**Hand-over note after the customer visit: cordless robotic pool cleaner**

The customer builds pool equipment that a large manufacturer sells under its own name. They need a battery-driven robot that cleans private pools with no cable to the poolside. Volume is 50,000 a year. It sells in the middle of the market. The manufacturer reopens the price every year, so part count, tooling and assembly time will be questioned again and again.

What they asked for:

- It cleans floor, walls and waterline, in pools up to 150 m² of floor and 3 m deep.
- One charge gives four hours of floor cleaning and covers the whole floor at least twice.
- It charges from the unit they already ship: 25.2 V, 2.4 A, barrel plug 5.5 x 2.5 mm.
- It catches leaves and grit down to 0.2 mm, and silt down to 5 microns with an extra filter fitted. It holds at least 2 L of debris either way, and the owner empties it without tools.
- It fits a storage bay of 480 x 430 x 260 mm and weighs no more than 10 kg dry.
- One person lifts it out at the pool's edge. Where it is held it must take 150 N upward, and the water must run out by itself.
- IP68 at 3 m. It lives in chlorinated or salt water and dries in full sun.
- No finger may reach the pump's rotor, with the debris container in or out.
- Nothing may drive while it is out of the water or on charge.
- The owner starts it and picks a cleaning programme with wet hands, and can see its state from the edge.
- Dealers replace whatever wears against the pool, with hand tools.

Processes, materials and suppliers are ours to propose.

**Design reasoning**

## What the pool asks

Two duties pull apart: hours of slow floor work, and short climbs. On the floor, two brush halves of 124 mm at 0.2 m/s sweep 0.248 × 0.2 × 3,600 = 179 m² an hour, so the area is easy and energy decides. On a wall the robot hangs by friction. I aim for 4.5 N of weight in water, allow 2 N of drag and take a friction of 0.6, so something must press it on with (4.5 + 2) / 0.6 = 11 N. At 3 m the dry parts see 0.03 MPa.

## Pressing it on to the wall

An axial pump draws water through the belly and throws it out of the top, so one motor both collects dirt and presses. I estimate 4.8 L/s at 3,000 rpm. The outlet leaves 1,800 mm² between its bars: 1,000 × 0.0048² / 0.0018 = 13 N, or 7.7 N of grip against the 6.5 N needed.

That works only because the robot is nearly weightless. Five foam floats hold about 1.3 L and lift some 12 N. Without them the jet would have to give (16.5 + 2) / 0.6 = 31 N, which takes 1.5 times the speed and about 3.7 times the power: 290 W, where the pack gives 8 A, about 170 W.

The propeller is 60 mm across in a 62 mm duct, in PA6-GF30. Its motor gives 0.25 N·m at 3,000 rpm, 79 W.

## Tracks, because both axles must pull

Wheels with one driven axle are cheaper. But the jet stands 100 mm behind the front axle on a 290 mm wheelbase, so the front wheels get 13 × 190 / 290 = 8.5 N. That grips with 5 N, short of 6.5 N. Driving all four wheels needs a second gear train a side; a toothed track does the same with one moulding. It is TPU, moulded 1.5% short and stretched on, so there is no tensioner. That leaves about 33 N in each run when new, just over half of the 62 N peak pull (4 N·m / 64.4 mm). But TPU relaxes: below 31 N one run goes slack at peak and teeth may jump. The pull that stays must be measured, and a shorter moulding or a tensioner settled, before release.

## One motor a side for track and brush

A separate brush motor would add another shaft, with its seals, through the dry box. Instead the wheel's 36-tooth ring drives the brush's 12 teeth through an idler. The brush turns three times as fast as the wheel, in the same direction. Its tips move at 3 × 43 / 64.4 = 2.0 times travel speed, so they wipe dirt back toward the inlet.

Each gearmotor gives 1.5 N·m at 110 rpm. Through 12:36 teeth that is 4.5 N·m before losses; I count on 4 N·m at peak and 2.5 N·m rated, at up to 0.25 m/s. Climbing takes only 6.5 / 2 × 0.064 = 0.2 N·m a side; the brush, allowed 0.4 N·m, takes 1.2 N·m at the wheel. A bush in the side plate holds the motor shaft close behind its pinion.

The peak puts 1.33 N·m on the pinion's flat: 3 × 1,333 / (2.62² × 8) = 73 MPa. That is too much for acetal, so the pinions are sintered stainless steel. The wheels and idlers are acetal.

## One dry box

Separate cans for the motors, battery and electronics would multiply lids, gaskets and cable entries. One PBT-GF30 box takes the motors, the main board and the battery, which lies at the bottom. Its 4 mm lid spans 112 mm; as a freely held strip it sees 0.75 × 0.03 × 112² / 4² = 18 MPa at 3 m, openings apart. Fourteen screws close it on a silicone cord. Each of the three shafts passes two lip seals with grease between them. A relief valve opens at 0.5 bar if the cells give off gas.

The customer's charger fixes six cells in series. Three rows of 3.5 Ah cells in parallel give 21.6 V and 18 × 3.6 × 3.5 = 227 Wh.

## A basket that does not choke

Water enters through a throat of 18.5 × 126 mm and leaves the basket through mesh in four of its six walls, about 37,600 mm² of window. At 4.8 L/s that is 0.13 m/s. Mesh in the front wall alone would run 2.5 times as fast and lose more to each leaf. The mesh is 180 micron polyester welded inside a PP frame. The basket holds about 3.1 L. A drop-in frame with 3 micron felt takes some of that and leaves about 2.4 L.

A rubber flap over the throat keeps dirt in when the pump stops. Three more hang under grids at the tail: suction shuts them, and the water's weight opens them when the robot is lifted.

## Lifting by the front

The handle is a 28 mm tube of two welded ASA halves, leaning forward at 41°. At 150 N its grip lies 106 × cos 41° = 80 mm ahead of the sockets, so each socket takes 75 × 80 = 6 N·m. Screws alone would have to hold that by friction. Four 7 mm dowels on a 9.5 mm radius pass through the body's wall and carry it: 6,000 / (4 × 9.5) = 158 N each.

## Moulds for 50,000 a year

At this volume nearly every plastic piece is injection moulded, which asks for even walls and draft. Load-bearing shells are 3 mm or more, covers 2.5 mm. Most outer shells are ASA for the sun. To save tools, both sides share the same wheels, tracks, side covers, brush mats and handle sockets, and the handle's two halves are alike; only the side plates are handed. Axles and idler pins are headed from stainless wire. Mesh, felt and flaps are die cut.

## Leads, assembly and service

Motors, battery, seals, camera, connectors and screws are bought. Battery and motor leads stay inside the box. Five sealed connectors in its lid serve the panel, camera, charging socket and two side sensors, which count the turns of the rear guide rollers. No lead crosses a moving joint. Loops let the top be stood beside the hull while plugged in.

The box is built and closed first, then gets propeller and duct. It goes into the hull, the finished top is plugged in and screwed down from below, and each flank follows: brush, side plate, gears, wheels, track, cover. For a new track, the dealer prises off two hub caps, undoes two screws, lifts off the side cover and pushes the sensor out of it. A new brush also needs the wheels, pinions, side float and side plate off. I accept that slower job to keep the brush drive simple.

## Check against the brief

- **Floor, walls, waterline:** to be tested with the basket alone; missed on walls with the fine filter in. Grip exceeds need by 1.2 N on paper. With the fine filter in, it may fall to about 5 N, short of 6.5 N, and the robot may then not climb. At the waterline it also loses buoyancy as it surfaces: 0.12 L out of the water uses up the 1.2 N, so more foam or thrust must be worked out. For the fine filter, another 0.25 L of foam must cut the need to 6.5 − 2.3 = 4.2 N; its place and the trim are to be worked out. It must be removable for sea water, which is 2.5% denser and carries 0.025 × 88 = 2.2 N more: with both, the robot would hardly sink.
- **Four hours:** to be tested. On paper it is 227 / 42 = 5.4 h on the floor, and still 4.3 h after the cells have lost a fifth. With a fifth of the time spent climbing at 105 W, it is about 4.2 h when new and 3.3 h after that loss. Cheaper 2.6 Ah cells would give 169 / 42 = 4.0 h on the floor, with no reserve for ageing.
- **Coverage:** to be tested. About 700 m² swept in four hours, before turns and overlap, stands against 2 × 150 = 300 m²; the route is still to be planned.
- **Charger:** met for plug and current, as the 5.5 × 2.5 mm socket bears 5 A. But the diode behind it keeps the pack below 25.2 V; a low-loss switch must replace it, or the lost run time be worked out.
- **Filtering:** to be tested. The 0.18 mm mesh and the 3 micron felt are fine enough, but two 6 mm air vents in the basket's lid are open. While the pump runs, suction draws water in through them, not out; whether dirt escapes when it stops is to be tested. Capacity is met, 3.1 L or 2.4 L. Lid and basket open by hand.
- **Size:** met, 420 × 388 × 234 mm over brush, tracks, rollers and handle, in a bay of 480 × 430 × 260 mm.
- **Mass:** not shown. 9.1 kg by budget is less than a tenth under 10 kg, so the pieces' masses must be added up from the model.
- **Lifting:** the dowels see about 6 MPa in shear at 150 N; the welded and glued handle is to be tested. Draining is to be tested.
- **IP68 at 3 m:** to be tested, seal wear included.
- **Chlorine, salt and sun:** not shown. Chlorine attacks acetal, salt can pit sintered steel, and the lid's PC-ABS ages in sun. Soak and sun tests must settle the grades, and a heat test whether the cells stay cool enough while it dries.
- **Fingers:** met for an adult's. Gaps are about 5 mm at the outlet, 2π × 33 / 30 − 2.1 = 4.8 mm between the inner edges of the 30 vanes below the duct, and 5.3 mm between their feet and the dome over the pump's motor. With 21 vanes they would be 7.8 mm apart, which may let a small child's finger in. One vane stands behind each leg, where a finger could otherwise curl up through 11 mm. A small child's finger is still to be tested there. The vanes cost some flow, so climbing is to be tested with them in.
- **No drive when dry or charging:** met on charge, as a plugged charger cuts the motors' supply. Dry electrodes cut it too. Water can stand up to 5.4 mm deep on the box's lid, twice its capillary length of 2.7 mm, before it runs off, and would bridge electrodes close to the lid. So they stand on separate posts, 11.5 mm high and 17 mm apart. Whether drops or a wet film still bridge them is to be tested.
- **Controls:** met with two sealed keys, three programme lamps and a light bar; visibility in sun is to be tested.
- **Dealer repair:** met for tracks, guide rollers, brush, belly strip and belly roller; slow for the brush, and for the strip and its roller, which need both brushes, the top and two ballast plates off. The tail's skids are part of the hull, but don't run on the pool: with their centre line 22 mm up and a radius of 6 mm they clear the floor by 22 − 6 = 16 mm or more, inside the tracks' outline. They can touch only humps such as drain covers; wear there is to be tested.
- **Cost:** not costed; pieces, tools and assembly time are still to be priced.

One more weak spot: the centre of buoyancy lies only an estimated 6 to 7 mm above the centre of mass, so trim needs a tank test.

Four open points aren't settled in the model below yet: the extra foam for the fine filter, the foam or thrust for the waterline, the tracks' lasting tension and the charging diode. Release waits for them, as the first three may change shapes.

design.py (build123d, millimetres) builds the pieces and their assembly, and ends with product, the parts list, where each made piece names the folder of its shop programs. Its other words: bodies: what moves as one, the first standing still; joins: how the copies of a body hold; joints: a tree, each at 0 in the pose drawn; stops: copies that meet at the end of a range; couples: gears, screws, belts and cables; followers: pushed along until they touch; rolls: how it runs on the floor; cables: drawn only; order: each copy with the way it comes from, and how far; show: about six seconds of the product at work; along: threaded on before the wire is fixed; limbs: a latch, tab or flap that bends as part of its piece; yearly: how many are made in a year; spec: the ratings, loads, sizes and flows of such a product; drives: what moves each axis. Part 1 of 4:

FILE: design.py
"""Cordless tracked pool cleaner: two geared tracks, a split brush, an axial pump and a lift-out filter basket."""

import functools
import math

from build123d import *


# x runs from the front axle to the rear, z up from the floor. Outlines are lists of (x, y) or (x, y, corner radius).
WALL, SKIN = 3, 2.5  # load-bearing shells, covers
SEAM = 0.3  # gap between two shells
PLAY, SLIP = 0.3, 0.04  # end play of wheels and gears; play a side on a shaft with a flat

# Axes, as (x, z)
FRONT, REAR, BRUSH = (0, 70), (290, 57), (-30, 43)
HANDLE, HANDLE_ANGLE = (29, 150), 41
HINGE, LID_SWING = (46, 192), 98
BELLY = (206, 7.9)
PUMP_X = 100

# Screws: diameter, length
LONG, MID, SHORT, FINE = (3.5, 16), (3.5, 13), (3.5, 9.5), (2.9, 9.5)
PILOT, CLEAR, BOSS = 2.8, 3.9, 7.4  # for the 3.5 screws
FINE_PILOT, FINE_CLEAR, FINE_BOSS = 2.3, 3.2, 6  # for the 2.9 screws

# Top cover: x, crown, crease y and z, then the wing's height at WING_STEPS beyond the crease
WING_STEPS = (10, 30, 55, 85)
COVER_ROWS = [
    (-48, 168.5, 83, 167, 166, 165, 164, 163),
    (-20, 177.5, 88, 174.5, 169, 166, 164, 162),
    (14, 187, 94, 184.5, 174, 167, 160, 153),
    (56, 200, 100, 197, 183, 169, 152, 132),
    (100, 211, 104, 207, 194, 177.5, 156, 128),
    (145, 219, 108, 214.5, 199, 177, 152, 122),
    (190, 222, 111, 217.5, 200, 175, 148.5, 117),
    (240, 217, 114, 212, 195, 166, 136, 104),
    (272, 210, 116, 203.5, 186.5, 158, 128, 96),
    (298, 201, 117, 192.5, 178.5, 153, 124, 92),
    (324, 188.5, 117, 183, 171, 149, 121, 90),
]
COVER_PLAN = [(-43, 97, 24), (26, 107, 24), (57, 142, 80), (91, 176, 22), (182, 180, 50), (307, 119.5, 44), (317, 55, 200)]
COVER_LIP, LIP_FROM, LIP_TO, COVER_BEVEL = 7, 52, 279, (4.5, 1.4)
OPENING = [(14, 56, 24), (44, 89, 30), (143, 101, 500), (230, 103, 30), (287, 73, 28), (291, 30, 200)]
COVER_SCREWS = [(0, 76, 11), (165, 109, 23), (299, 84, 8.5)]  # x, y, depth of the pilot
COVER_SPACER = 2.5  # under their heads

# Lid and control panel: x, crown, shoulder y and z, height at CROWN_EDGE
CROWN_EDGE = 108
CROWN_ROWS = [
    (6, 183.5, 55, 183, 176),
    (30, 194.5, 62, 193, 183),
    (56, 205.5, 68, 203, 193),
    (100, 217, 72, 213, 204.5),
    (145, 225, 76, 220, 213),
    (190, 227.5, 78, 222.5, 217),
    (240, 222.5, 76, 217.5, 211.5),
    (272, 213.5, 70, 209, 203),
    (298, 201, 66, 197.5, 192),
]
LID_SEAM_X, LID_SEAM_SLOPE = 56, 35
COLLAR = [(33.3, 224.5, 0.8), (34, 213, 12), (41, 204)]  # radius, height
COLLAR_BORE = 30
FINGER_RECESS = [(277, 37, 4), (296, 50)]
LID_LINES, LID_LINE_PITCH, LID_LINE_SPAN = 15, 3.4, (140, 268)
LID_VENT = (195, 31)
LEDGE_X, LEDGE_Z = 281, 203  # the two ledges that the catch holds
FINGER_LIP = (26, 206.5)  # half width and height of the edge by which the lid is lifted
LID_POST = (240, 60)  # holds the basket down
ARM_Y, ARM_WIDTH, ARM_FOOT_Z, ARM_SCREWS = 59, 8, 195.5, (75, 97)
ARM_FOOT, ARM_PILOTS = (64.5, 16, 4), (9.8, 15.6)  # from x, width, thickness; the pilots' depths
NECK_R, NECK_DEPTH, NECK_WEB, HINGE_PIN = 17.5, 7.5, 3.2, (4, 16)
STOP_R, STOP_ANGLE = 13, 10  # the pin that stops the open lid, seen from the hinge
CATCH_X, CATCH_Y, CATCH_LEAF, CATCH_SCREW = 281.5, 31, (1.3, 9), (297, 27)  # leaf: thickness, width
CATCH_HOOK = (1.3, 0.1)  # the hook's bite and its play over the ledge
BUTTON, BUTTON_D = (30, 35), 19
LIGHT_BAR, LAMP_X, LAMP_PITCH = (25, 39, 4.5), 36, 13  # bar: x, length, width
POD = [(16.2, 50.2, 5), (51, 50.2, 5)]  # the dry room under the panel
POD_Z, SLEEVE_Z, PANEL_BOARD_Z = 170.5, 183, 175
PANEL_SCREW, PANEL_BOARD_SCREW, PANEL_LEAD = (45, 76), (43.5, 22), (30, -15)
PANEL_BOARD = (20.5, 47.5, 45.5)  # from x, to x, half width
PCB, SWITCH_HEIGHT, KEY_SQUEEZE, KEY_GAP = 1.6, 5, 0.25, 0.3
KEY_WALL, KEY_FLANGE, KEY_RING = 1.5, (1.8, 1.5), (1.5, 5)  # the key's wall when squeezed; its flange's width and thickness; the ring's wall and its depth in the sleeve
LEAD_PORT, POTTING = (33.6, 30), (9, 4)  # the deck's hole for the panel's plug: x, diameter; the resin round the lead: diameter, depth

# Body
BODY_R, BODY_HALF, BODY_FRONT_Z, BODY_BLEND = 62, 142.8, 76, 22
TOWER_PLAN = [(-45, 100, 26), (52, 107, 60), (112, 123, 90), (325, 125, 48)]  # at TOWER_FOOT
TOWER_FOOT, TOWER_DRAFT = 60, 1.5
DECK_Z, BAY_Z = 166, 186
DECK = [(-60, 161), (-8, DECK_Z, 100), (138, DECK_Z), (140, BAY_Z), (315.5, BAY_Z, 2), (322.5, 164, 40), (330, 120)]
GABLE_Y = 113
NOSE_X, NOSE_LEAN, LENS_Z = -61, 0.6, 115
NOSE_ROWS = [(2, 55.5, 28.5, 13.5), (8, 56.5, 29.2, 14.5), (13, 59, 31, 17), (17, 64, 34, 21), (19.5, 73, 40, 27)]  # depth, half width, top, radius
BEZEL, BEZEL_RECESS, WINDOW = (110, 56, 13), (62, 40, 8), (54, 31, 5)  # width, height, radius
BEZEL_Z, BEZEL_DEPTH, BEZEL_SCREW_Y, PANE = 118.5, 5, 43, 2
OPTICS, LENS_D = (56, 34, 22), 27
VENT_Z, VENT_PITCH, VENTS, VENT_BAND = 80, 4.2, 65, (276, 4, 0.4)  # the band that they lie in: width, height, depth
PORT_X, PORT_Z, PORT_TOP, PORT_HALF, PORT_FLOOR = 337, 93, 109, 30, 329
PORT_NICHE, AIR_VENT = 14, (296, 55)
GROMMET = (12, 3.5, 16, 2)  # hole, bore, flange and its thickness

# Handle
HANDLE_D, HANDLE_Y, HANDLE_REACH, HANDLE_BEND = 28, 123, 106, 55
SOCKET_D, SOCKET_Y, SOCKET_ARM, SOCKET_ARM_D = 33, (106, 142), 50, 31
SPIGOT_D, SPIGOT_LENGTH, SOCKET_FLOOR, SOCKET_SCREW, BACKER = 25.6, 30, 6.5, 9.5, 6
BACKER_DOWEL, BACKER_DOWELS, DOWEL_PLAY = (7, 4), 4, 0.25  # diameter, depth of the socket's pocket
HANDLE_VENT_Y, SOCKET_CAP = 32, 4
SADDLE, SADDLE_Y = [(31, 118), (16, 140.5, 1)], 141  # the body rises under each socket: half length, height

# Hull
FLOOR_Z, HULL_HALF, HULL_TOP, ARCH_R = 15, 137.5, 66, 47
TAIL_X, RAIL_Y = REAR[0] + BODY_R - (FRONT[1] - REAR[1]), 121
DRAIN_ROWS, DRAIN_PITCH, DRAIN_SLOT = ((271, 294), (297, 320), (322.5, 333)), 6.5, 3.4
DRAINS = ((-73, 5), (0, 9), (73, 5))  # middle y, slots
SKID_Y, SKID_PATH, SKID_END = 43, ((258, 22.3), (304, 27), (334, 42)), 332
HULL_SCREWS = [(-28, 120, 99, 99, 22), (152, 129.5, 102.5, 107, 13), (290, 129.5, 88, 88, 18), (328, 66.5, 54.5, 57, 25)]  # x, y, top of the tower, foot of the boss, pilot
WELL, HULL_RIBS = 8, (205, 235)  # the screw wells; ribs on the side walls
SIDE_SCREWS, SIDE_PAD = [(42, 36), (120, 54), (180, 34), (255, 52), (312, 46)], 1.5
TOE_SCREW = (3, 139)
BOX_LUG, LUG_PILOT = (-7, 104), 1.5  # the hull's bosses reach so far into the box's lugs
SUPPORT_SCREWS, SUPPORT_Z, SUPPORT_HALF = (-21, -9), 90.5, 4.4
INLET_PLATE = [(121, 107, 16), (178, 107, 10), (195.5, 80, 10)]
INLET_MOUTH, INLET_THROAT, INLET_Z, INLET_SCREW = (154, 193, 75), (174, 192.5, 63), (31, 46), 144
INLET_WALL = 2.2
STRIP_PATH, STRIP_Z, STRIP, STRIP_FOOT = [(197, 80), (165, 133.5)], 2, 1.8, 5.7
CARRIER_WIDTH, CARRIER_Z, CARRIER_RIBS = 14, 8, (4, 14.5, 44.5)  # ribs: count a side, pitch, middle
CARRIER_SCREWS, CARRIER_SEAT = [(206, 30), (190, 107)], FLOOR_Z + WALL + 0.7
BALLAST, BALLAST_AT, BALLAST_HOLES, BALLAST_Z = (104, 32, 4), (222, 115), 80, 31
BALLAST_CORNER, BALLAST_HOLE = 4, 5
DRAIN_SLOPE = ((270, 27), (320, 54.5))  # underside of the flap plate
DRAIN_HALF, DRAIN_SCREW, FLAP_SPAN, FLAP_PEG = 94, (251, 45), (283, 305), (312, 2.5 * DRAIN_PITCH, 4.5)
FLAP_Y, FLAP_HALF, FLAP_LENGTH, FLAP_THICK, FLAP_HOLE = 60, 25, 44, 1, 3
FLAP_SLOTS = (6, 5.4, 7.3)  # over each flap: count, width, pitch; at 0.1 bar the flap sags 0.2 between the bars

# Running gear. These pieces are drawn flat: x as in the product, y up, z outward from the track's inner edge.
TRACK_Y, TRACK_WIDTH = 149, 32
TRACK_IN, TRACK_PITCH_R, TRACK_OUT = 63.6, 64.4, 66.3  # radii round the front axle
LUGS, LUG, LUG_GROOVE = 42, (10.5, 6.5, 3.7), (2.2, 1.8)  # foot, top, height
TRACK_TEETH, TOOTH, TOOTH_SPAN = 126, (3.2, 2, 3.5), (2.2, 25.5)
TRACK_STRETCH = 0.015  # moulded so much short: 33 N in each run, more than half of the peak pull of 62 N
FRONT_GROOVES, REAR_GROOVES, RIM_WIDTH, RIM_WALL, WHEEL_RIBS = 54, 43, 21, 5.6, 12
WEB_Z, HUB_D, HUB_Z = 11.5, 18, (3.3, 19.3)
PLATE_R, PLATE_Z, PLATE_RIM = 64.5, (-6, -3), -14.5
POSTS, POST_D, LEAD_HOLE = ((83, 64), (224, 58)), 26, (204, 82)
AXLE_D, AXLE_Z, AXLE_HEAD = 10, (-8.5, 23), (15, 3)
AXLE_SEAT, JOURNAL_PLAY, AXLE_TAP = 10.5, 0.06, (4, 11, 3.3, 14)  # thread, its depth, drill, its depth
WHEEL_BUSH, SHAFT_BUSH = (10, 12, 7, 18), (8, 10, 5.5, 15)  # bore, outside, length, flange
BUSH_BITE, BUSH_PLAY = 0.02, 0.05  # their seats are so much smaller, and their flanges hold them captive; pressed in, their bores are so much over size (E10)
LEAD_IN = 0.4  # chamfer on seats and bores
BRUSH_SHROUD = (48, -18.5)  # the collar round each brush's outer end: diameter, z
COVER_R, COVER_RIM, COVER_FIELD, FIELD_Z = 62.5, 54, 46, 29  # the rim stays clear of the track's edge, which sinks beside the wheels
RIM_SLOTS, RIM_SLOT = 200, (1.2, 5, 1)  # width, length, depth
RING_R, RING_SLOTS, RING_SLOT_R = 45, (17, 47, 76, 104, 133, 163), (36, 42)  # the ribs, in degrees from the centre line
CAP_R, CAP_SEAT, CAP_TOP = 21, 28.5, 34
CAP_KEY, CAP_LEG, CAP_BARB = (13, 45), (13.5, 1.2, 7.6, 22), 0.7  # peg: radius, angle; legs: outer radius, thickness, width, z of the barb
ROLLER_D, ROLLER_LENGTH, ROLLER_RIBS, ROLLER_Z, ROLLER_PIN = 13, 12, 20, 38.5, (3, 20)
MAGNET = (9, 5.5, 5)  # outside, bore, height
HALL_AT, HALL = -15, (8, 7, 3)
EDGE_LEAD, LEAD_GUIDE = 3.5, (232, 21)  # the sensor's lead, and where the side cover holds it

# Gears, module 1.5: teeth and profile shift
MODULE, BACKLASH, GEAR_WIDTH = 1.5, 0.12, 8
PINION, RING, IDLER = (12, 0.35), (36, -0.35), (17, 0.35)
MOTOR_ANGLE, SHAFT_D, SHAFT_FLAT, SHAFT_END = 18, 8, 3, 10.5
IDLER_PIN, IDLER_PIN_LENGTH, IDLER_HEAD = 6, 18.3, (10, 1.8)
CLIP_GROOVE = (6, 0.75)  # DIN 6799

# Brush
BRUSH_D, BRUSH_LENGTH, BRUSH_GAP, CORE_D, MAT = 86, 124, 11, 50, 2.5
FINS, FIN_PITCH, FIN, FIN_GAP, FIN_GAPS, FIN_STAGGER = 17, 20, 2.4, 8, (21.5, 63), 2.5
TABS, TAB_PITCH, TAB, TAB_TIP, MAT_LAP = 5, 26, (11, 6, 40), 7, (12, 1.5)  # tab: width, cross rib, radius; lap: half its angle, thickness
MAT_STRETCH = 0.8  # its bore is so much under the cores' radius at mid length
JOURNAL, CORE_KEY, FLOOD_HOLES = (6, 4), (2.4, 0.9), (6, 8, 17.5)  # key: width, height; holes: count, diameter, radius

# Sealed box and what it holds
BOX = (14, 126, 121, 4)  # inside: from x, to x, half width, radius
BOX_Z, BOX_WALL, BOX_FLANGE, BOX_LID, BOX_GAP = 107, 3.5, (12.5, 4.5), 4, 2.5
GASKET, GROOVE = 3, (3.9, 2.3)  # the cord; its groove's width and depth
BOX_SCREWS = [(5.5, 27), (5.5, 80), (9.2, 125.8), (70, 129.5), (130.8, 125.8), (134.5, 76), (134.5, 26)]
MOTOR_Y, MOTOR_D, GEARHEAD, MOTOR_CAN, MOTOR_PCD, MOTOR_PILOT = 120, 36, 39.5, 46, 28, 2
MOTOR_SEAT, SEAL = 4.5, (8, 16, 7)
GLAND_Y, GLAND_PLAY = 142, 0.2  # the side plate's spigot is centred in the seals' bore
PUMP_D, PUMP_Z, PUMP_PCD = 48, (87, 140), 34
PACK, PACK_X, PAD = (68, 168, 38), 86, (56, 150, 2)
CLAMP_Z, CLAMP_FOOT_Z, CLAMP_SCREWS = 63.5, 40, [(68, 97), (108, 97)]
BOARD, BOARD_X, BOARD_Z, BOARD_SCREWS = (64, 168), 90, 72, (27, 78)
# Sealed connectors to IEC 61076-2: the socket's sizes, then the angled plug's (elbow: diameter, height, arm)
M8 = {"mate": 8, "thread": (10, 0.75), "flange": (13, 3), "panel": 3, "tail": (12, 15), "nut": (12, 2.5), "insert": 5.4, "reach": 6.5, "ring": (10, 11), "elbow": (12.5, 19, 24)}
M12 = {"mate": 12, "thread": (16, 1.5), "flange": (20, 4), "panel": 4, "tail": (15, 19), "nut": (19, 3), "insert": 8.4, "reach": 8.5, "ring": (20, 14), "elbow": (19, 26, 29)}
STRAIGHT_PLUG = 31  # the charging lead's, which passes the body's hole and the socket's nut
ENTRIES = {"panel": ((30, 15), M12, 180), "optics": ((30, -15), M8, 180), "charger": ((84, 84), M8, 0),
           "left edge": ((110, -108), M8, 0), "right edge": ((110, 108), M8, 0)}  # in the box's lid: place, size, the way that the plug points
PLUGS = {"battery": (64.5, 0), "left motor": (64.5, -29), "right motor": (64.5, 30), "optics": (63, -56), "panel": (63, 56), "pump": (115.5, 42),
         "left edge": (104, -79), "right edge": (104, 79), "charger": (63.5, 13), "electrodes": (82, -79)}  # on the main board
ELECTRODES, ELECTRODE_BOSS, ELECTRODE_LENGTH, RELIEF_VALVE = [(80, -62), (92, -74)], 11.5, 20, (84, -88)  # their posts stand clear of a puddle, at most 5.4 deep
FLOAT, FLOAT_AT, FLOAT_Z, FLOAT_PEGS = (102, 66, 45), (21, 63), 115.5, (30, 56)
FLOAT_POCKET, SIDE_FLOAT_POCKET = (10, 4), (9.4, 5)  # for screw heads: diameter, depth
SIDE_FLOAT, FLOAT_GRIP = (17, 85, 48, 28.5), 0.2  # ahead of its post, behind it, half its height there, thickness; its hole is so much under the post
TAIL_FLOAT, TAIL_FLOAT_PEG, TAIL_FLOAT_Z = (33, 146, 62), (297.5, 38), BAY_Z - 9  # with the five floats the robot weighs about 4.5 N in water

# Pump
IMPELLER_R, IMPELLER_Z, IMPELLER_HUB, BLADES, BLADE_ANGLE, BLADE_PITCH, BLADE = 30, 161, (15, 23.5), 3, 90, 52, (3.6, 2)
IMPELLER_SHAFT, WASHER = (6, 2.5), (6.4, 12, 1.6)  # diameter, flat; ISO 7089 M6
DUCT_R, DUCT_Z, DUCT_FOOT_R, DUCT_FOOT_Z, DUCT_LEGS = 31, (153, 184), 46, 124, (60, 180, 300)
GUARD_VANES, GUARD_LENGTH = 30, 15  # 4.8 between their inner edges
GRILLE_R, GRILLE_Z, GRILLE_BARS, GRILLE_PITCH, GRILLE_DEPTH, GRILLE_EAR = 28.2, (176, 223.5), 8, 6.2, 8, 42

# Basket
BAY = [(146, 95, 10), (232, 95, 10), (275, 71, 10)]
BASKET_Z, BASKET_WALL, BASKET_FLANGE, BASKET_DRAFT, CHIMNEY_Z = 33, 2.2, 3.5, 1, 66
BASKET_WINDOWS, MESH = ((46, 98), (105, 156)), 0.4
BASKET_SIDES = {"front": (180, (146, 0), 3, 48, 54), "side": (90, (192.5, 95), 2, 29, 34), "rear": (0, (275, 0), 3, 35, 40)}  # way out, middle, windows, their width and pitch
CHIMNEY_PEGS, INLET_GASKET, INLET_SQUEEZE = (168, 45), (5, 4), 1.2  # gasket: width, thickness
BASKET_LID_Z, BASKET_SKIRT, BOW_X, BOW_WIDTH = BAY_Z + SKIN, 4, 190, 16
BASKET_VENTS, BASKET_VENT_D = (164, 256), 6  # in its lid: x, diameter
LATCH, LATCH_EYE, LATCH_BARB = (26, 1.8, 216), (14, 201, 207), 1.8  # the tab on the basket's front: width, thickness, top; its eye: width, from z, to z
TOE_Y, TOE, TOE_EYE = 41.5, 14, (2.4, 3.2, 7.5)  # the lid's two toes; the tabs that they hook under: thickness, height of the eye, height
FINE_Z, FINE_INSET, FINE_R, FELT, FELT_SEAM = (BASKET_Z + BASKET_WALL, BASKET_LID_Z - BASKET_SKIRT - 0.2), 8, 20, 2, 0.4  # the fine filter: its outside lies FINE_INSET inside the bay
FINE_POSTS = [(146, 0, 180), (146, 54, 180), (170, 95, 90), (212, 95, 90), (275, 40, 0), (275, 0, 0)]  # x, y, way out
KNURL_BITE = 0.06  # a knurled pin's hole is so much smaller

DROP = FRONT[1] - REAR[1]  # by which every radius is less round the rear axle
SPAN = math.dist(FRONT, REAR)
LEAN = math.degrees(math.asin(DROP / SPAN))
BOX_FLOOR = FLOOR_Z + WALL + BOX_GAP + BOX_WALL
BOX_TOP, FLANGE_Z = BOX_Z + BOX_LID, BOX_Z - BOX_FLANGE[1]
LUG_Z = FLANGE_Z + LUG_PILOT
NECK_ANGLE = STOP_ANGLE - LID_SWING - math.degrees(math.asin((NECK_DEPTH + HINGE_PIN[0]) / 2 / STOP_R))  # the spoke of the shut lid


# Shapes that many pieces share


def tan(degrees):
    return math.tan(math.radians(degrees))


def polar(radius, degrees, about=(0, 0)):
    return (about[0] + radius * math.cos(math.radians(degrees)), about[1] + radius * math.sin(math.radians(degrees)))


def bearing(start, end):
    return math.degrees(math.atan2(end[1] - start[1], end[0] - start[0]))


def rect(x0, x1, y0, y1, radius=0):
    return [(x0, y0, radius), (x1, y0, radius), (x1, y1, radius), (x0, y1, radius)]


def centred(width, height, radius=0, at=(0, 0)):
    return rect(at[0] - width / 2, at[0] + width / 2, at[1] - height / 2, at[1] + height / 2, radius)


def whole(half):
    """An outline from its half on the +y side."""
    return [*half, *((x, -y, *rest) for x, y, *rest in reversed(half))]


def pairs(places):
    """Each place on the left and on the right."""
    return [(x, side * y, *rest) for x, y, *rest in places for side in (-1, 1)]


def outline(corners, inset=0):
    """The closed wire through rounded corners, moved inward by inset."""
    points = [Vector(*c[:2]) for c in corners]
    hand = math.copysign(1, sum(a.cross(b).Z for a, b in zip(points, points[1:] + points[:1])))
    turns = []
    for k, (point, corner) in enumerate(zip(points, corners)):
        into, out = (point - points[k - 1]).normalized(), (points[(k + 1) % len(points)] - point).normalized()
        left = Vector(0, 0, hand).cross(into + out) / (1 + into.dot(out))
        point, convex = point + left * inset, math.copysign(1, hand * into.cross(out).Z)
        if len(corner) < 3 or not corner[2]:
            turns.append([point])
            continue
        radius = max(corner[2] - convex * inset, 0.3)
        run = radius * math.tan(math.acos(into.dot(out)) / 2)
        turns.append([point - into * run, point + left * convex * radius * (1 - 1 / left.length), point + out * run])
    edges = []
    for turn, following in zip(turns, turns[1:] + turns[:1]):
        if len(turn) == 3:
            edges.append(Edge.make_three_point_arc(*turn))
        if (turn[-1] - following[0]).length > 1e-6:
            edges.append(Edge.make_line(turn[-1], following[0]))
    return Wire(edges)


def drawn(shape, z0, z1, draft, plane):
    """A solid from the wire shape(0) at z0 that narrows toward z1 by its draft."""
    if not draft:
        return Solid.extrude(plane.offset(z0) * Face(shape(0)), plane.z_dir * (z1 - z0))
    return Solid.make_loft([plane.offset(z0) * shape(0), plane.offset(z1) * shape(abs(z1 - z0) * tan(draft))], ruled=True)


def block(corners, z0, z1, draft=0, inset=0, plane=Plane.XY):
    return drawn(lambda more: outline(corners, inset + more), z0, z1, draft, plane)


def across(corners, half, inset=0, y=0):
    """A side profile (x, z), drawn out to both sides of y."""
    return block(corners, -y - half, -y + half, 0, inset, Plane.XZ)


def peg(at, d, z0, z1, draft=0.5, plane=Plane.XY):
    """A round boss or hole of diameter d at z0 that narrows toward z1 by its draft."""
    start = Plane(plane.from_local_coords((at[0], at[1], z0)), x_dir=plane.x_dir, z_dir=plane.z_dir * (z1 - z0))
    if not draft:
        return Solid.make_cylinder(d / 2, abs(z1 - z0), start)
    return Solid.make_cone(d / 2, d / 2 - abs(z1 - z0) * tan(draft), abs(z1 - z0), start)


def turned(profile, at=(0, 0), inset=0):
    """A profile (radius, z) turned about an upright axis."""
    return Pos(*at) * Solid.revolve(Plane.XZ * Face(outline(profile, inset)), 360, Axis.Z)


def sector(profile, start, end):
    """A profile (radius, z) turned from one angle to another."""
    return Rot(0, 0, start) * Solid.revolve(Plane.XZ * Face(outline(profile)), end - start, Axis.Z)


def lead_in(at, d, z, into, plane=Plane.XY, angle=45):
    """The chamfer at the mouth z of a bore of diameter d; into: the way that the bore goes, 1 or -1."""
    return peg(at, d + 2 * LEAD_IN, z, z + into * (LEAD_IN + 0.1) / tan(angle), angle, plane)


def oval_wire(radius, rear=REAR, front=FRONT):
    """The outline of a track: radius round the front axle, DROP less round the rear."""
    way, lean = bearing(front, rear), math.degrees(math.asin(DROP / math.dist(front, rear)))
    top, bottom = way + 90 - lean, way - 90 + lean
    ahead = [polar(radius, a, front) for a in (top, way + 180, bottom)]
    behind = [polar(radius - DROP, a, rear) for a in (bottom, way, top)]
    return Wire([Edge.make_three_point_arc(*ahead), Edge.make_line(ahead[2], behind[0]), Edge.make_three_point_arc(*behind), Edge.make_line(behind[2], ahead[0])])


def oval(radius, z0, z1, draft=0, plane=Plane.XY, **axles):
    return drawn(lambda more: oval_wire(radius - more, **axles), z0, z1, draft, plane)


def along_oval(radius, share, **axles):
    """The place at a share of the way round an oval, from its foremost point downward: x along it, y inward."""
    wire = oval_wire(radius, **axles)
    share = (share + radius * math.radians(90 + LEAN) / wire.length) % 1
    return Location(Plane(wire.position_at(share), x_dir=wire.tangent_at(share), z_dir=(0, 0, 1)))


def both_sides(shapes):
    return [*shapes, *(s.mirror(Plane.XZ) for s in shapes)]


def round_about(shapes, angles):
    return [Rot(0, 0, a) * s for a in angles for s in shapes]


def evenly(count):
    return [360 * k / count for k in range(count)]


def spaced(count, pitch, middle=0):
    return [middle + pitch * (k - (count - 1) / 2) for k in range(count)]


def cut(*shapes):
    add(list(shapes), mode=Mode.SUBTRACT)


def keep(shape):
    add(shape, mode=Mode.INTERSECT)


FRONTAL = Plane((0, 0, 0), x_dir=(0, 1, 0), z_dir=(1, 0, 0))  # y across, z up, drawn out toward the rear


# Top cover, lid and control panel


def closed_below(x, edges):
    """The section at x under a run of edges."""
    a, b = edges[0].position_at(0), edges[-1].position_at(1)
    corners = [b, Vector(x, b.Y, 60), Vector(x, a.Y, 60), a]
    return Wire([*edges, *(Edge.make_line(p, q) for p, q in zip(corners, corners[1:]))])


def arched(x, crown, half, edge, power):
    return Edge.make_spline([(x, half * k / 4, crown - (crown - edge) * abs(k / 4) ** power) for k in range(-4, 5)], parameters=list(range(9)))


@functools.cache
def cover_form(depth=0):
    """All that lies under the top cover's face, depth below it: a crowned roof, a rounded crease and a wing each side."""
    sections = []
    for x, crown, y, z, *wing in COVER_ROWS:
        y -= 0.55 * depth
        roof = arched(x, crown - depth, y, z - depth, 2.6).trim(0.012, 0.988)
        slopes = [Edge.make_spline([(x, side * (y + step), height - depth) for step, height in zip((0, *WING_STEPS), (z, *wing))]).trim(0.025, 1) for side in (-1, 1)]
        left = Edge.make_bezier(slopes[0].position_at(0), (x, -y, z - depth), roof.position_at(0))
        right = Edge.make_bezier(roof.position_at(1), (x, y, z - depth), slopes[1].position_at(0))
        sections.append(closed_below(x, [slopes[0].reversed(), left, roof, right, slopes[1]]))
    return Solid.make_loft(sections)


@functools.cache
def crown_form(depth=0):
    """All that lies under the face of lid and panel, depth below it: a crown between two facets."""
    sections = []
    for x, crown, y, z, edge in CROWN_ROWS:
        crown, z, edge = (v - 1.05 * depth for v in (crown, z, edge))
        sections.append(closed_below(x, [Edge.make_line((x, -CROWN_EDGE, edge), (x, -y, z)), arched(x, crown, y, z, 2), Edge.make_line((x, y, z), (x, CROWN_EDGE, edge))]))
    return Solid.make_loft(sections)


def deck_height(x):
    return BAY_Z if x > DECK[2][0] else DECK_Z


def make_top_cover():
    plan = whole(COVER_PLAN)
    wings = block(plan, 230, 125, 0.5) - block(plan, 231, 124, -0.5, SKIN + 1.8)
    lips = wings & block(rect(LIP_FROM, LIP_TO, -200, 200), 235, 120, 0.5)
    tail = wings & block(rect(LIP_TO, 330, -100, 100), 235, BAY_Z + SEAM, 0.5)
    bosses = [peg(s, BOSS, deck_height(s[0]), 230, -0.5) for s in pairs(COVER_SCREWS)]
    with BuildPart() as cover:
        add(cover_form())
        keep(block(plan, 230, 125, 0.5))
        cut(cover_form(SKIN).cut(lips - Pos(0, 0, -COVER_LIP) * cover_form(), tail, *bosses))
        cut(block(whole(OPENING), 170, 240))
        roof = cover.faces().filter_by(lambda face: face.inner_wires()).sort_by(SortBy.AREA)[-1]
        chamfer(roof.inner_wires()[0].edges(), *COVER_BEVEL, reference=roof)
        cut(*(peg(s, PILOT + 0.1, deck_height(s[0]), deck_height(s[0]) + s[2]) for s in pairs(COVER_SCREWS)))
    return cover.part


def ahead_of_seam(gap):
    """What lies ahead of the seam between panel and lid. The seam leans forward, so that the lid swings clear."""
    _, crown, y, z, edge = next(r for r in CROWN_ROWS if r[0] == LID_SEAM_X)
    heights = [(CROWN_EDGE + 1, edge), (y, z), (y / 2, crown - (crown - z) / 4)]
    x, run = LID_SEAM_X + gap, 6 / tan(LID_SEAM_SLOPE)
    stations = [*heights, *((-a, b) for a, b in reversed(heights))]
    return Solid.make_loft([Plane.XZ.offset(a) * outline([(0, 150), (x + run, 150), (x + run, b - 6), (x - run, b + 6), (x - run, 240), (0, 240)]) for a, b in stations], ruled=True)


def collar_form(depth=0):
    (r0, z0, edge), (r1, z1, blend), (r2, z2) = COLLAR
    top = [(r0, z0, edge), (0, z0)] if not depth else [(r0 - depth, z0), (r0 - depth, z0 + 8), (0, z0 + 8)]
    return turned([(0, z2 - 4), (r2 - depth, z2 - 4), (r2 - depth, z2 - depth / 3), (r1 - depth, z1 - depth / 3, blend), *top], (PUMP_X, 0))


def recess_form(inset=0):
    return block(whole([*FINGER_RECESS, (305, FINGER_RECESS[1][1])]), 230, 195, 1, inset)


def arm_screws():
    return pairs([(x, ARM_Y, depth) for x, depth in zip(ARM_SCREWS, ARM_PILOTS)])


def make_lid():
    recess_x, half = FINGER_RECESS[0][:2]
    lip = block(rect(recess_x - 2, recess_x + 3, -half, half), LEDGE_Z - 2, 225, -1) - block(centred(20, 2 * FINGER_LIP[0], 0, (recess_x, 0)), LEDGE_Z - 3, FINGER_LIP[1], 1)
    ledge = [(recess_x - 1, LEDGE_Z - 2), (LEDGE_X - 1, LEDGE_Z - 2), (LEDGE_X, LEDGE_Z - 1), (LEDGE_X, LEDGE_Z), (recess_x - 1, LEDGE_Z + 0.5)]
    bosses = [peg(s, BOSS, ARM_FOOT_Z, 225, -0.5) for s in arm_screws()]
    ribs = both_sides([block(rect(ARM_FOOT[0], ARM_SCREWS[1], y - 0.7, y + 0.7), ARM_FOOT_Z, 225, -0.5) for y in spaced(2, 4.6, ARM_Y)])
    posts = [peg(s, 8, BASKET_LID_Z + SKIN, 230, -0.5) - peg(s, 4.6, BASKET_LID_Z, 230, 0.5) for s in pairs([LID_POST])]
    lines = [block(rect(*LID_LINE_SPAN, y - 0.6, y + 0.6), 205, 235) for y in spaced(LID_LINES, LID_LINE_PITCH)]
    with BuildPart() as lid:
        add([crown_form(), collar_form()])
        cut(crown_form(SKIN).cut(lip, *bosses, *ribs, *posts))
        cut(collar_form(COLLAR[0][0] - COLLAR_BORE))
        keep(block(whole(OPENING), 170, 240, inset=SEAM + 0.1))
        cut(ahead_of_seam(SEAM), recess_form())
        add(both_sides([across(ledge, CATCH_LEAF[1] / 2, y=CATCH_Y)]))
        cut(*(Compound(lines) - crown_form(0.3)).solids())
        cut(*(block(centred(7, 1.6, 0.7, s), 215, 235) for s in pairs([LID_VENT])))
        cut(*(peg(s, PILOT, ARM_FOOT_Z, ARM_FOOT_Z + s[2]) for s in arm_screws()))
    return lid.part


def make_hinge_arm():
    """A gooseneck of H section about the hinge pin, with a foot under the lid; its spoke meets the stop pin."""
    top, outer, half, (heel, width, thick) = ARM_FOOT_Z - HINGE[1], NECK_R + NECK_DEPTH, NECK_DEPTH / 2, ARM_FOOT
    screws = [(x - HINGE[0], 0) for x in ARM_SCREWS]

    def gooseneck(z0, z1, inset, end):
        sector = [(0, 0), polar(60, NECK_ANGLE), (60, -55), (60, end), (10, end)]
        neck = (peg((0, 0), 2 * (outer - inset), z0, z1, 0.6) - peg((0, 0), 2 * (NECK_R + inset), z0, z1, -0.6)) & block(sector, z0, z1, 0.6)
        return neck + Rot(0, 0, NECK_ANGLE) * block(rect(2.5 * inset, outer - inset - 0.1, inset - half, half - inset, half - inset - 0.3), z0, z1, 0.6)

    with BuildPart() as arm:
        for side in (-1, 1):
            face = side * ARM_WIDTH / 2
            knee = Rot(0, 0, NECK_ANGLE) * block([(NECK_R - 3.4, half - 0.5), (NECK_R + 1, half - 0.5), (NECK_R - 1, half + 4.2)], 0, face, 0.6)
            add([gooseneck(0, face, 0, top - 1), knee, peg((0, 0), 8.4, 0, face), block(rect(heel - HINGE[0], screws[1][0] + 5, top - thick, top), 0, side * width / 2, 0.6)])
            cut(gooseneck(face, side * NECK_WEB / 2, 2, top - thick - 0.5))
        cut(peg((0, 0), HINGE_PIN[0] + 0.25, -ARM_WIDTH, ARM_WIDTH, 0), *(peg(s, CLEAR, -top - 1, thick + 1 - top, 0, Plane.XZ) for s in screws))
    return arm.part


def make_lid_catch():
    """Two spring leaves at the ends of the finger recess. Their hooks are ramped both ways: the lid clicks shut, and opens with a pull of about 20 N."""
    (thick, width), (bite, play), end = CATCH_LEAF, CATCH_HOOK, CATCH_SCREW[0] + 6
    back, tip, hook = CATCH_X + thick, LEDGE_X - bite, LEDGE_Z + play + bite
    leaf = [(end, BAY_Z), (end, BAY_Z + SKIN), (back + 0.15, BAY_Z + SKIN, 1), (back - 0.05, hook + 3.5), (CATCH_X + 0.2, hook + 3.5), (tip, hook + 0.4), (tip, hook), (CATCH_X, hook + tip - CATCH_X), (CATCH_X + 0.15, BAY_Z)]
    with BuildPart() as catch:
        add(both_sides([across(leaf, width, y=CATCH_Y) & block(centred(80, width, 0, (CATCH_X, CATCH_Y)), BAY_Z, 215, 0.6)]))
        add(block(rect(CATCH_SCREW[0] - 7, end, -CATCH_Y - width / 2 - 1, CATCH_Y + width / 2 + 1, 3), BAY_Z, BAY_Z + SKIN))
        cut(*(peg(s, FINE_CLEAR, BAY_Z, BAY_Z + 4, 0) for s in pairs([CATCH_SCREW])))
    return catch.part


def key_outline(inset=0):
    """A button seen from above: it is round on the sloping panel."""
    return Wire([Edge.make_ellipse(BUTTON_D / 2 - inset, BUTTON_D / 2 - 0.9 - inset, Plane((0, 0, 0), x_dir=(0, 1, 0), z_dir=(0, 0, 1)))])


def key_block(z0, z1, inset, draft=0):
    return drawn(lambda more: key_outline(inset + more), z0, z1, draft, Plane.XY)


def lamp_windows():
    x, length, width = LIGHT_BAR
    return [centred(width, length, width / 2 - 0.1, (x, 0)), *(centred(4, 7.5, 1, (LAMP_X, y)) for y in spaced(3, LAMP_PITCH))]


def make_control_panel():
    keys = pairs([BUTTON])
    pod = block(whole(POD), POD_Z, 210, -0.5) - block(whole(POD), POD_Z - 1, 210, 0.5, 1.8)
    sleeves = [Pos(*k) * drawn(lambda more: key_outline(more - 1.8), SLEEVE_Z, 210, -0.6, Plane.XY) for k in keys]
    bosses = [peg(s, BOSS, DECK_Z, 210, -0.5) for s in pairs([PANEL_SCREW])] + [peg(s, FINE_BOSS, PANEL_BOARD_Z + PCB, 210, -0.5) for s in pairs([PANEL_BOARD_SCREW])]
    field = centred(BUTTON_D + 2.5, 2 * BUTTON[1] + BUTTON_D + 4, BUTTON_D / 2 + 1.2, (BUTTON[0], 0))
    with BuildPart() as panel:
        add(crown_form())
        cut(crown_form(SKIN).cut(pod, *sleeves, *bosses))
        keep(block(whole(OPENING), 160, 240, inset=SEAM))
        keep(ahead_of_seam(-SEAM))
        cut(block(field, 180, 210) - crown_form(0.4))
        cut(*(Pos(*k) * drawn(key_outline, SLEEVE_Z, 210, 0.6, Plane.XY) for k in keys), *(block(w, 185, 210) for w in lamp_windows()))
        cut(*(peg(s, PILOT + 0.1, DECK_Z, DECK_Z + 27.5) for s in pairs([PANEL_SCREW])), *(peg(s, FINE_PILOT + 0.1, PANEL_BOARD_Z + PCB, 196) for s in pairs([PANEL_BOARD_SCREW])))
    return panel.part


def make_button():
    """A soft key whose wall and flange are squeezed between its sleeve and a rigid ring; its stem stands over the switch."""
    (x0, z0, *_), (x1, z1, *_) = CROWN_ROWS[0], CROWN_ROWS[2]
    face, foot = Plane((0, 0, CROWN_ROWS[1][1] + 0.2), z_dir=(z0 - z1, 0, x1 - x0)), SLEEVE_Z - KEY_FLANGE[1]
    with BuildPart() as button:
        add(key_block(SLEEVE_Z, 205, -KEY_SQUEEZE, 0.6))
        split(bisect_by=face, keep=Keep.BOTTOM)
        fillet(button.faces().sort_by(Axis.Z)[-1].edges(), 0.8)
        add(key_block(foot, SLEEVE_Z, -KEY_FLANGE[0]))
        hollow = key_block(foot, 205, KEY_WALL + KEY_SQUEEZE, 0.6).split(face.offset(-1.8), Keep.BOTTOM)
        cut(hollow - peg((0, 0), 3.5, PANEL_BOARD_Z + PCB + SWITCH_HEIGHT + KEY_GAP, 205, -1))
    return button.part


KEY_SEAT = SLEEVE_Z - KEY_FLANGE[1] + KEY_SQUEEZE


def make_key_ring():
    """Stands on the panel's board and squeezes the key's wall by a quarter against its sleeve."""
    (wall, depth), board = KEY_RING, PANEL_BOARD_Z + PCB
    with BuildPart() as ring:
        add([key_block(KEY_SEAT, SLEEVE_Z + depth - 1, KEY_WALL, 0.6), key_block(KEY_SEAT, KEY_SEAT - wall, -KEY_FLANGE[0]), key_block(KEY_SEAT - wall, board, KEY_WALL - 0.3, 1)])
        add(key_block(SLEEVE_Z + depth - 1, SLEEVE_Z + depth, KEY_WALL + 0.06, 25))
        cut(key_block(board, SLEEVE_Z + depth, KEY_WALL + wall - 0.1, 0.6))
    return ring.part


def make_light_guide():
    """The light bar and three mode lamps on one web."""
    with BuildPart() as guide:
        add([block(w, SLEEVE_Z - 3, 210, 0.5, -0.05) for w in lamp_windows()])
        keep(crown_form(0.2))
        add(block(rect(LIGHT_BAR[0] - 3.5, LAMP_X + 3, -LIGHT_BAR[1] / 2 - 1, LIGHT_BAR[1] / 2 + 1, 2), SLEEVE_Z - 3, SLEEVE_Z - 1))
    return guide.part


def make_panel_back():
    """Shuts the dry room under the panel, and with its skirt the deck's hole; the lead is potted in its well."""
    d, (well, depth), port = LEAD_PORT[1], POTTING, (LEAD_PORT[0], PANEL_LEAD[1])
    with BuildPart() as back:
        add(block(whole(POD), POD_Z - 2, POD_Z))
        add(block(whole(POD), POD_Z, POD_Z + 1.5, inset=2) - block(whole(POD), POD_Z, POD_Z + 1.5, inset=3.2))
        add([peg(PANEL_LEAD, well + 3, POD_Z, POD_Z + depth - 0.8, 1), peg(port, d + 3.2, POD_Z - 2, DECK_Z + 0.1, 1) - peg(port, d, POD_Z - 2, DECK_Z, -1)])
        cut(peg(PANEL_LEAD, well, POD_Z - 2, POD_Z - 2 + depth, 1), peg(PANEL_LEAD, 4.1, POD_Z - 2, POD_Z + depth, 0))
    return back.part


# Body, nose and handle

NOSE = Plane((NOSE_X, 0, BEZEL_Z), x_dir=(0, 1, 0), z_dir=(1, 0, -tan(NOSE_LEAN)))  # the bezel's face, drawn out toward the rear
LENS = (0, LENS_Z - BEZEL_Z)
ARM_WAY = 180 - HANDLE_ANGLE
STOP_PIN = polar(STOP_R, STOP_ANGLE, HINGE)
SOCKET_SCREWS = [polar(SOCKET_SCREW, ARM_WAY + a, HANDLE) for a in evenly(BACKER_DOWELS)]
DOWELS = [polar(SOCKET_SCREW, a) for a in evenly(BACKER_DOWELS)]


def nose_form(depth=0):
    """The bulge that carries the bezel; it flares into the body."""
    foot, less = BODY_FRONT_Z + 2 - BEZEL_Z, 0.85 * depth
    return Solid.make_loft([NOSE.offset(x + depth) * outline([(less - half - 1, foot), (half - less + 1, foot), (half - less, top - less, r - less), (less - half, top - less, r - less)]) for x, half, top, r in NOSE_ROWS])


@functools.cache
def body_form(depth=0):
    """The body as one solid, depth under its face: a tower that blends into shoulders of the tracks' outline."""
    top = across([*DECK, (330, 40), (-60, 40)], 160, depth)
    gable = block([(-GABLE_Y - 60, BAY_Z - 60), (-GABLE_Y - 60, 30), (GABLE_Y + 60, 30), (GABLE_Y + 60, BAY_Z - 60), (0, BAY_Z + GABLE_Y)], -80, 350, 0, depth, FRONTAL)
    saddle = [*((HANDLE[0] - x, *rest) for x, *rest in SADDLE), *((HANDLE[0] + x, *rest) for x, *rest in reversed(SADDLE))]
    with BuildPart() as form:
        add(oval(BODY_R - depth, -165, 165, plane=Plane.XZ))
        add(block(whole(TOWER_PLAN), TOWER_FOOT, 200, TOWER_DRAFT, depth))
        fillet(form.edges(Select.NEW), BODY_BLEND + depth)
        add(block(centred(SOCKET_D + 5, 2 * SOCKET_Y[0], 0, (HANDLE[0], 0)), 100, 200, 0, depth))
        add(across(saddle, SADDLE_Y + 5, depth) & block(centred(70, 2 * SADDLE_Y, 0, (HANDLE[0], 0)), 115, 145, 0.6, depth))
        cut(*both_sides([peg(HANDLE, SOCKET_D + 2 * SEAM + 2 * depth, SOCKET_Y[0] - depth, 170, 0, Plane.XZ)]))
        keep((top & gable) + block(rect(-80, 350, -170, 170), 0, 125))
        add(nose_form(depth))
        add(block(rect(300, PORT_X + 0.6, -PORT_HALF, PORT_HALF, 8), TOWER_FOOT, PORT_TOP - depth, 0.8, depth))
        cut(block(rect(PORT_FLOOR, 350, -PORT_NICHE, PORT_NICHE, 2), PORT_Z - PORT_NICHE - depth, 125, -0.6, -depth))
    return form.part


def body_rim():
    """All that lies above the body's lower edge."""
    return across([(-90, BODY_FRONT_Z), (0, BODY_FRONT_Z), (250, REAR[1]), (370, REAR[1]), (370, 240), (-90, 240)], 200)


def hinge_ears():
    x, z = HINGE
    profile = [(x - 9, DECK_Z - 1), (x + 20, DECK_Z - 1), (STOP_PIN[0] + 4.2, STOP_PIN[1] + 5.1, 4.2), (x - 3.6, z + 3.7, 4.2)]
    middles = [ARM_Y + side * (ARM_WIDTH / 2 + PLAY + 1.6) for side in (-1, 1)]
    return both_sides([across(profile, 2, y=y) & block(centred(50, 3.2, 0, (x, y)), DECK_Z - 1, z + 9, 0.5) for y in middles])


def body_side_holes():
    """For the lid's hinge and stop pins, and the handle's dowels."""
    pins = [peg(s, HINGE_PIN[0] - KNURL_BITE, ARM_Y - 9, 125, 0, Plane.XZ) for s in (HINGE, STOP_PIN)]
    return both_sides([*pins, *(peg(s, BACKER_DOWEL[0] + DOWEL_PLAY, SOCKET_Y[0] - WALL - 0.5, SOCKET_Y[0] + 1, 0, Plane.XZ) for s in SOCKET_SCREWS)])

def nose_holes():
    width, height, radius = BEZEL_RECESS
    return [block(centred(width + 5, height + 5, radius + 2, LENS), -1, 6, plane=NOSE), *(peg((y, LENS[1]), FINE_BOSS + 0.5, -1, 6, 0, NOSE) for y in (-BEZEL_SCREW_Y, BEZEL_SCREW_Y))]


def body_vents():
    width, height, depth = VENT_BAND
    band = block(centred(width, height, 0, (0, VENT_Z)), -BODY_R - 1, 3 - BODY_R, plane=FRONTAL) - oval(BODY_R - depth, -150, 150, plane=Plane.XZ)
    return [band, *(block(centred(2.4, 2.2, 0, (y, VENT_Z)), -BODY_R - 1, 2.2 - BODY_R, plane=FRONTAL) for y in spaced(VENTS, VENT_PITCH))]


def port_hole():
    return peg((0, PORT_Z), 12.2, PORT_FLOOR - 4, PORT_FLOOR + 1, 0, FRONTAL)


def make_body():
    posts = [peg(s, BOSS, s[3], 140, -0.5) for s in pairs(HULL_SCREWS)] + [peg(s, FINE_BOSS, TAIL_FLOAT_Z, BAY_Z, -0.5) for s in pairs([CATCH_SCREW])]
    spacers = [peg(s, BOSS, deck_height(s[0]) - WALL - COVER_SPACER, deck_height(s[0]), -1) for s in pairs(COVER_SCREWS)]
    pegs = [peg(s, 4.3, TAIL_FLOAT_Z - 14, BAY_Z, -0.5) for s in pairs([TAIL_FLOAT_PEG])]
    ears = pairs([(PUMP_X, GRILLE_EAR)])
    with BuildPart() as body:
        add(body_form())
        cut(body_form(WALL).cut(*posts, *spacers, *pegs))
        keep(body_rim() & block(rect(-80, 360, -BODY_HALF, BODY_HALF), REAR[1] - 1, 200, 0.5))
        add([*hinge_ears(), *(peg(s, FINE_BOSS, GRILLE_Z[0], DECK_Z - 1, -0.5) for s in ears)])
        cut(block(whole(BAY), BAY_Z - 5, BAY_Z + 1), peg((PUMP_X, 0), 2 * (DUCT_R + SKIN) + 1.2, DECK_Z - 4, DECK_Z + 1, 0), peg((LEAD_PORT[0], PANEL_LEAD[1]), LEAD_PORT[1], DECK_Z - 4, DECK_Z + 1, 0),
            *(peg(s, 3, BAY_Z - 4, BAY_Z + 1, 0) for s in pairs([AIR_VENT])))
        cut(*nose_holes(), *body_vents(), *body_side_holes(), port_hole())
        cut(*(peg(s, CLEAR, deck_height(s[0]) - 6, deck_height(s[0]) + 1, 0) for s in pairs([*COVER_SCREWS, PANEL_SCREW])),
            *(peg(s, PILOT + 0.1, s[3], s[3] + s[4]) for s in pairs(HULL_SCREWS)),
            *(peg(s, FINE_PILOT, GRILLE_Z[0], DECK_Z) for s in ears), *(peg(s, FINE_PILOT, BAY_Z, BAY_Z - 8) for s in pairs([CATCH_SCREW])))
    return body.part


def funnel(grow, start):
    """The recess that leads from the bezel's face to the window."""
    return Solid.make_loft([Plane.XY.offset(z) * outline(centred(*size, LENS), -grow) for z, size in ((start, BEZEL_RECESS), (BEZEL_DEPTH, WINDOW))], ruled=True)


def make_nose_bezel():
    width, height, radius = BEZEL
    screws = [(y, LENS[1]) for y in (-BEZEL_SCREW_Y, BEZEL_SCREW_Y)]
    with BuildPart() as bezel:
        add(block([(-width / 2, -height / 2, 1), (width / 2, -height / 2, 1), (width / 2, height / 2, radius), (-width / 2, height / 2, radius)], PANE, 0, 1.5))
        add([funnel(2, PANE), *(peg(s, FINE_BOSS, PANE, 9) for s in screws)])
        cut(funnel(0, 0), *(peg(s, FINE_PILOT, 9, 1.5) for s in screws))
    return bezel.part


def make_window():
    with BuildPart() as window:
        add(block(centred(*WINDOW), 0, PANE, inset=-2))
    return window.part


def make_charging_cap():
    """A soft plug that fills the niche and grips the socket."""
    plan, depth = rect(SEAM - PORT_NICHE, PORT_NICHE - SEAM, SEAM - PORT_NICHE, PORT_TOP - PORT_Z - 1, 3), PORT_X - PORT_FLOOR - 0.6
    with BuildPart() as cap:
        add(block(plan, 0, depth, 1))
        cut(peg((0, 0), 15.5, 0, depth - SKIN), block(plan, 0, depth - SKIN, 1, 2) - peg((0, 0), 20, 0, depth, -1))
    return cap.part


def handle_path():
    """The handle's centre line in its own plane: x across the robot, y out from the sockets' axis."""
    knee, shoulder = HANDLE_REACH - HANDLE_BEND, HANDLE_Y - HANDLE_BEND
    bends = [Edge.make_three_point_arc(*(polar(HANDLE_BEND, a, (side * shoulder, knee)) for a in angles)) for side, angles in ((1, (0, 45, 90)), (-1, (90, 135, 180)))]
    return Wire([Edge.make_line((HANDLE_Y, SOCKET_ARM), (HANDLE_Y, knee)), bends[0], Edge.make_line((shoulder, HANDLE_REACH), (-shoulder, HANDLE_REACH)), bends[1], Edge.make_line((-HANDLE_Y, knee), (-HANDLE_Y, SOCKET_ARM))])


def handle_tube(d):
    return Solid.sweep(Face(Wire.make_circle(d / 2, Plane((HANDLE_Y, SOCKET_ARM, 0), z_dir=(0, 1, 0)))), handle_path())


def make_handle_half():
    """Two of these are welded into the bowed tube; the slots in the seam let air and water out."""
    legs = [(side * HANDLE_Y, 0) for side in (-1, 1)]
    with BuildPart() as half:
        add([handle_tube(HANDLE_D), *(peg(leg, SPIGOT_D, -SOCKET_ARM, SPIGOT_LENGTH - SOCKET_ARM, 0, Plane.XZ) for leg in legs)])
        cut(handle_tube(HANDLE_D - 2 * WALL), *(peg(leg, HANDLE_D - 2 * WALL, -SOCKET_ARM, SPIGOT_LENGTH - SOCKET_ARM, 0, Plane.XZ) for leg in legs))
        split(bisect_by=Plane.XY)
        cut(*(block(centred(9, 8, 0, (y, HANDLE_REACH + HANDLE_D / 2)), -1, 0.9) for y in (-HANDLE_VENT_Y, HANDLE_VENT_Y)))
        dowels = [(HANDLE_Y + side * (HANDLE_D - WALL) / 2, SOCKET_ARM + 3) for side in (-1, 1)] + [(HANDLE_Y - HANDLE_BEND - 8, HANDLE_REACH - (HANDLE_D - WALL) / 2)]
        add([peg(s, 1.4, 0.2, -1.4, 2) for s in dowels])
        cut(*(peg((-x, y), 1.5, 0, 1.7, 1) for x, y in dowels))
    return half.part


ARM_PLANE = Plane((0, 0, HANDLE_Y - SOCKET_Y[0]), x_dir=(0, 1, 0), z_dir=(1, 0, 0))


def socket_room():
    return peg((0, 0), SOCKET_D - 2 * SKIN - 0.6, SOCKET_Y[1] - SOCKET_Y[0], SOCKET_FLOOR)


def socket_bore():
    return peg((0, 0), SPIGOT_D + 0.5, SOCKET_ARM, 0, 0.4, ARM_PLANE) - peg((0, 0), SOCKET_D - SKIN, 0, SOCKET_FLOOR, 0)


def make_handle_socket():
    """A barrel along z, screwed to the body, with an arm along x that takes the handle."""
    length, middle, r = SOCKET_Y[1] - SOCKET_Y[0], HANDLE_Y - SOCKET_Y[0], SOCKET_D / 2
    arm = turned([(0, 0), (SOCKET_ARM_D / 2 + 0.4, 0), (SOCKET_ARM_D / 2, SOCKET_ARM - 4), (HANDLE_D / 2 + 0.3, SOCKET_ARM), (0, SOCKET_ARM)])
    with BuildPart() as socket:
        add([turned([(0, 0), (r - 0.3, 0), (r, middle), (r - 0.3, length), (0, length)]), ARM_PLANE * arm])
        cut(socket_room(), socket_bore())
        cut(*(peg(s, CLEAR, SOCKET_FLOOR, 0, 1) for s in DOWELS), *(peg(s, BACKER_DOWEL[0] + DOWEL_PLAY, 0, BACKER_DOWEL[1]) for s in [(0, 0), *DOWELS]))
        cut(*round_about([peg((11.3, 0), 3, SOCKET_FLOOR, 0, 1), block(rect(9.5, r + 1, -1.7, 1.7), 0, 0.8, 3)], [a + 45 for a in evenly(4)]))  # the handle floods and drains here
    return socket.part


def make_socket_backer():
    """A cross inside the body's wall. Its four dowels reach through the wall into the socket and carry the handle's torque; they end short, so the screws clamp the wall."""
    end = SEAM - WALL - BACKER_DOWEL[1]
    with BuildPart() as backer:
        with BuildSketch():
            for turn in (0, 90):
                SlotCenterToCenter(2 * SOCKET_SCREW, BOSS + 3, rotation=turn)
        extrude(amount=WALL)
        add([*(peg(s, BOSS, WALL, BACKER, 1) for s in DOWELS), *(peg(s, BACKER_DOWEL[0], 0, end + LEAD_IN, 0.5) for s in DOWELS), *(peg(s, BACKER_DOWEL[0] - 0.11, end + LEAD_IN, end, 45) for s in DOWELS)])
        cut(*(peg(s, PILOT + 0.1, end, BACKER) for s in DOWELS))
    return backer.part


def make_socket_cap():
    """A soft plug that is prised out to reach the handle's screws."""
    r, plug = SOCKET_D / 2 - 0.3, SOCKET_D / 2 - SKIN - 0.05
    with BuildPart() as cap:
        add(turned([(0, 0.6), (plug - 2, 1), (plug - 1.9, -3), (plug - 0.6, -3), (plug, -2.2), (plug, 0), (r, 0), (r - 0.2, 1.8), (11.5, SOCKET_CAP, 0.8), (10, SOCKET_CAP - 1), (0, SOCKET_CAP - 1.4)]))
    return cap.part


# Hull and what lies under it

ARCH = [(BRUSH[0] - ARCH_R, BRUSH[1] - 10), (BRUSH[0] - ARCH_R, BRUSH[1] + ARCH_R, ARCH_R - 0.5), (BRUSH[0] + ARCH_R - 0.5, BRUSH[1] + ARCH_R, ARCH_R - 0.5), (BRUSH[0] + ARCH_R + 1, FLOOR_Z, 11)]
HULL_PROFILE = [(-100, 130), (-100, BRUSH[1] - 10), *ARCH, (245, FLOOR_Z, 130), (TAIL_X - 0.6, 32, 25), (TAIL_X + 1, 130)]
RAIL_PROFILE = [(200, 130), (200, FLOOR_Z + 2), (TAIL_X - 0.9, FLOOR_Z - 2, 41), (TAIL_X + 0.6, 130)]
SUPPORT_SEAT = rect(SUPPORT_SCREWS[0] - 6, SUPPORT_SCREWS[1] + 6, -SUPPORT_HALF - 0.4, SUPPORT_HALF + 0.4, 1)
(DRAIN_X0, DRAIN_Z0), (DRAIN_X1, DRAIN_Z1) = DRAIN_SLOPE


def skid(depth):
    radius = 6 - depth
    path = Edge.make_three_point_arc(*((x, SKID_Y, z) for x, z in SKID_PATH))
    section = outline([(-0.95 * radius, -radius, 0.9 * radius), (0.95 * radius, -radius, 0.9 * radius), (1.05 * radius, 7), (-1.05 * radius, 7)])
    rib = Solid.sweep(Plane(path.position_at(0), x_dir=(0, 1, 0), z_dir=path.tangent_at(0)) * Face(section), path)
    return rib & block(rect(200, SKID_END, 0, 100), 60, 10, 1, depth)


def belly(depth):
    """The hull's profile drawn across, with the tail's corner as a faired curve."""
    edges = outline(HULL_PROFILE, depth).edges()
    tail = edges.filter_by(GeomType.CIRCLE).sort_by(Axis.X)[-1]
    faired = Edge.make_spline(tail.positions([k / 6 for k in range(7)]), [tail.tangent_at(0), tail.tangent_at(1)])
    return Solid.extrude(Plane.XZ.offset(170) * Face(Wire([faired if edge is tail else edge for edge in edges])), (0, 340, 0))


def hull_form(depth=0):
    """All that lies above the hull's underside, depth inside it, at any width."""
    rails = across(RAIL_PROFILE, 170, depth) - block(rect(150, 400, -RAIL_Y - 2, RAIL_Y + 2), 0, 140, 12, -1.05 * depth)
    with BuildPart() as form:
        add([belly(depth), rails & block(rect(235, 400, -180, 180), 0, 140), *both_sides([skid(depth)])])
        cut(block(whole(INLET_PLATE), FLOOR_Z - 1, FLOOR_Z + INLET_WALL + depth, 1, -SEAM - depth))
        cut(peg((INLET_SCREW, 0), 13 + 2 * depth, FLOOR_Z, FLOOR_Z + 5.5 + depth, 2), block(SUPPORT_SEAT, SUPPORT_Z - 14, SUPPORT_Z + depth, 1, -depth - 0.25))
    return form.part


def hull_sides(depth=0):
    return block(rect(-120, 400, -HULL_HALF, HULL_HALF), HULL_TOP, 0, 0.6, depth) + block(rect(-120, 400, -HULL_HALF - depth, HULL_HALF + depth), HULL_TOP, 125)


def under_drain_plate():
    return across([(DRAIN_SCREW[0] - 7, 0), (350, 0), (350, DRAIN_Z1), (DRAIN_X1, DRAIN_Z1), (DRAIN_X0, DRAIN_Z0), (DRAIN_SCREW[0] - 7, DRAIN_Z0)], 100)


def inlet_opening():
    x0, x1, half = INLET_MOUTH
    return rect(x0 - INLET_WALL - 0.4, x1 + INLET_WALL + 0.6, -half - INLET_WALL - 0.4, half + INLET_WALL + 0.4, 2)


def drain_slots():
    """A screw well takes the place of one slot in each side grille."""
    rows = [(x0, x1, y) for middle, count in DRAINS for y in spaced(count, DRAIN_PITCH, middle) for x0, x1 in DRAIN_ROWS]
    x, y = HULL_SCREWS[3][:2]
    rows = [r for r in rows if r[1] <= x - WELL or abs(abs(r[2]) - y) > WELL / 2]
    towers = [tower(s, 0.2) for s in pairs(HULL_SCREWS[3:])]
    return [block(rect(x0, x1, y - DRAIN_SLOT / 2, y + DRAIN_SLOT / 2, 1.2), FLOOR_Z, 50).cut(*towers) for x0, x1, y in rows]
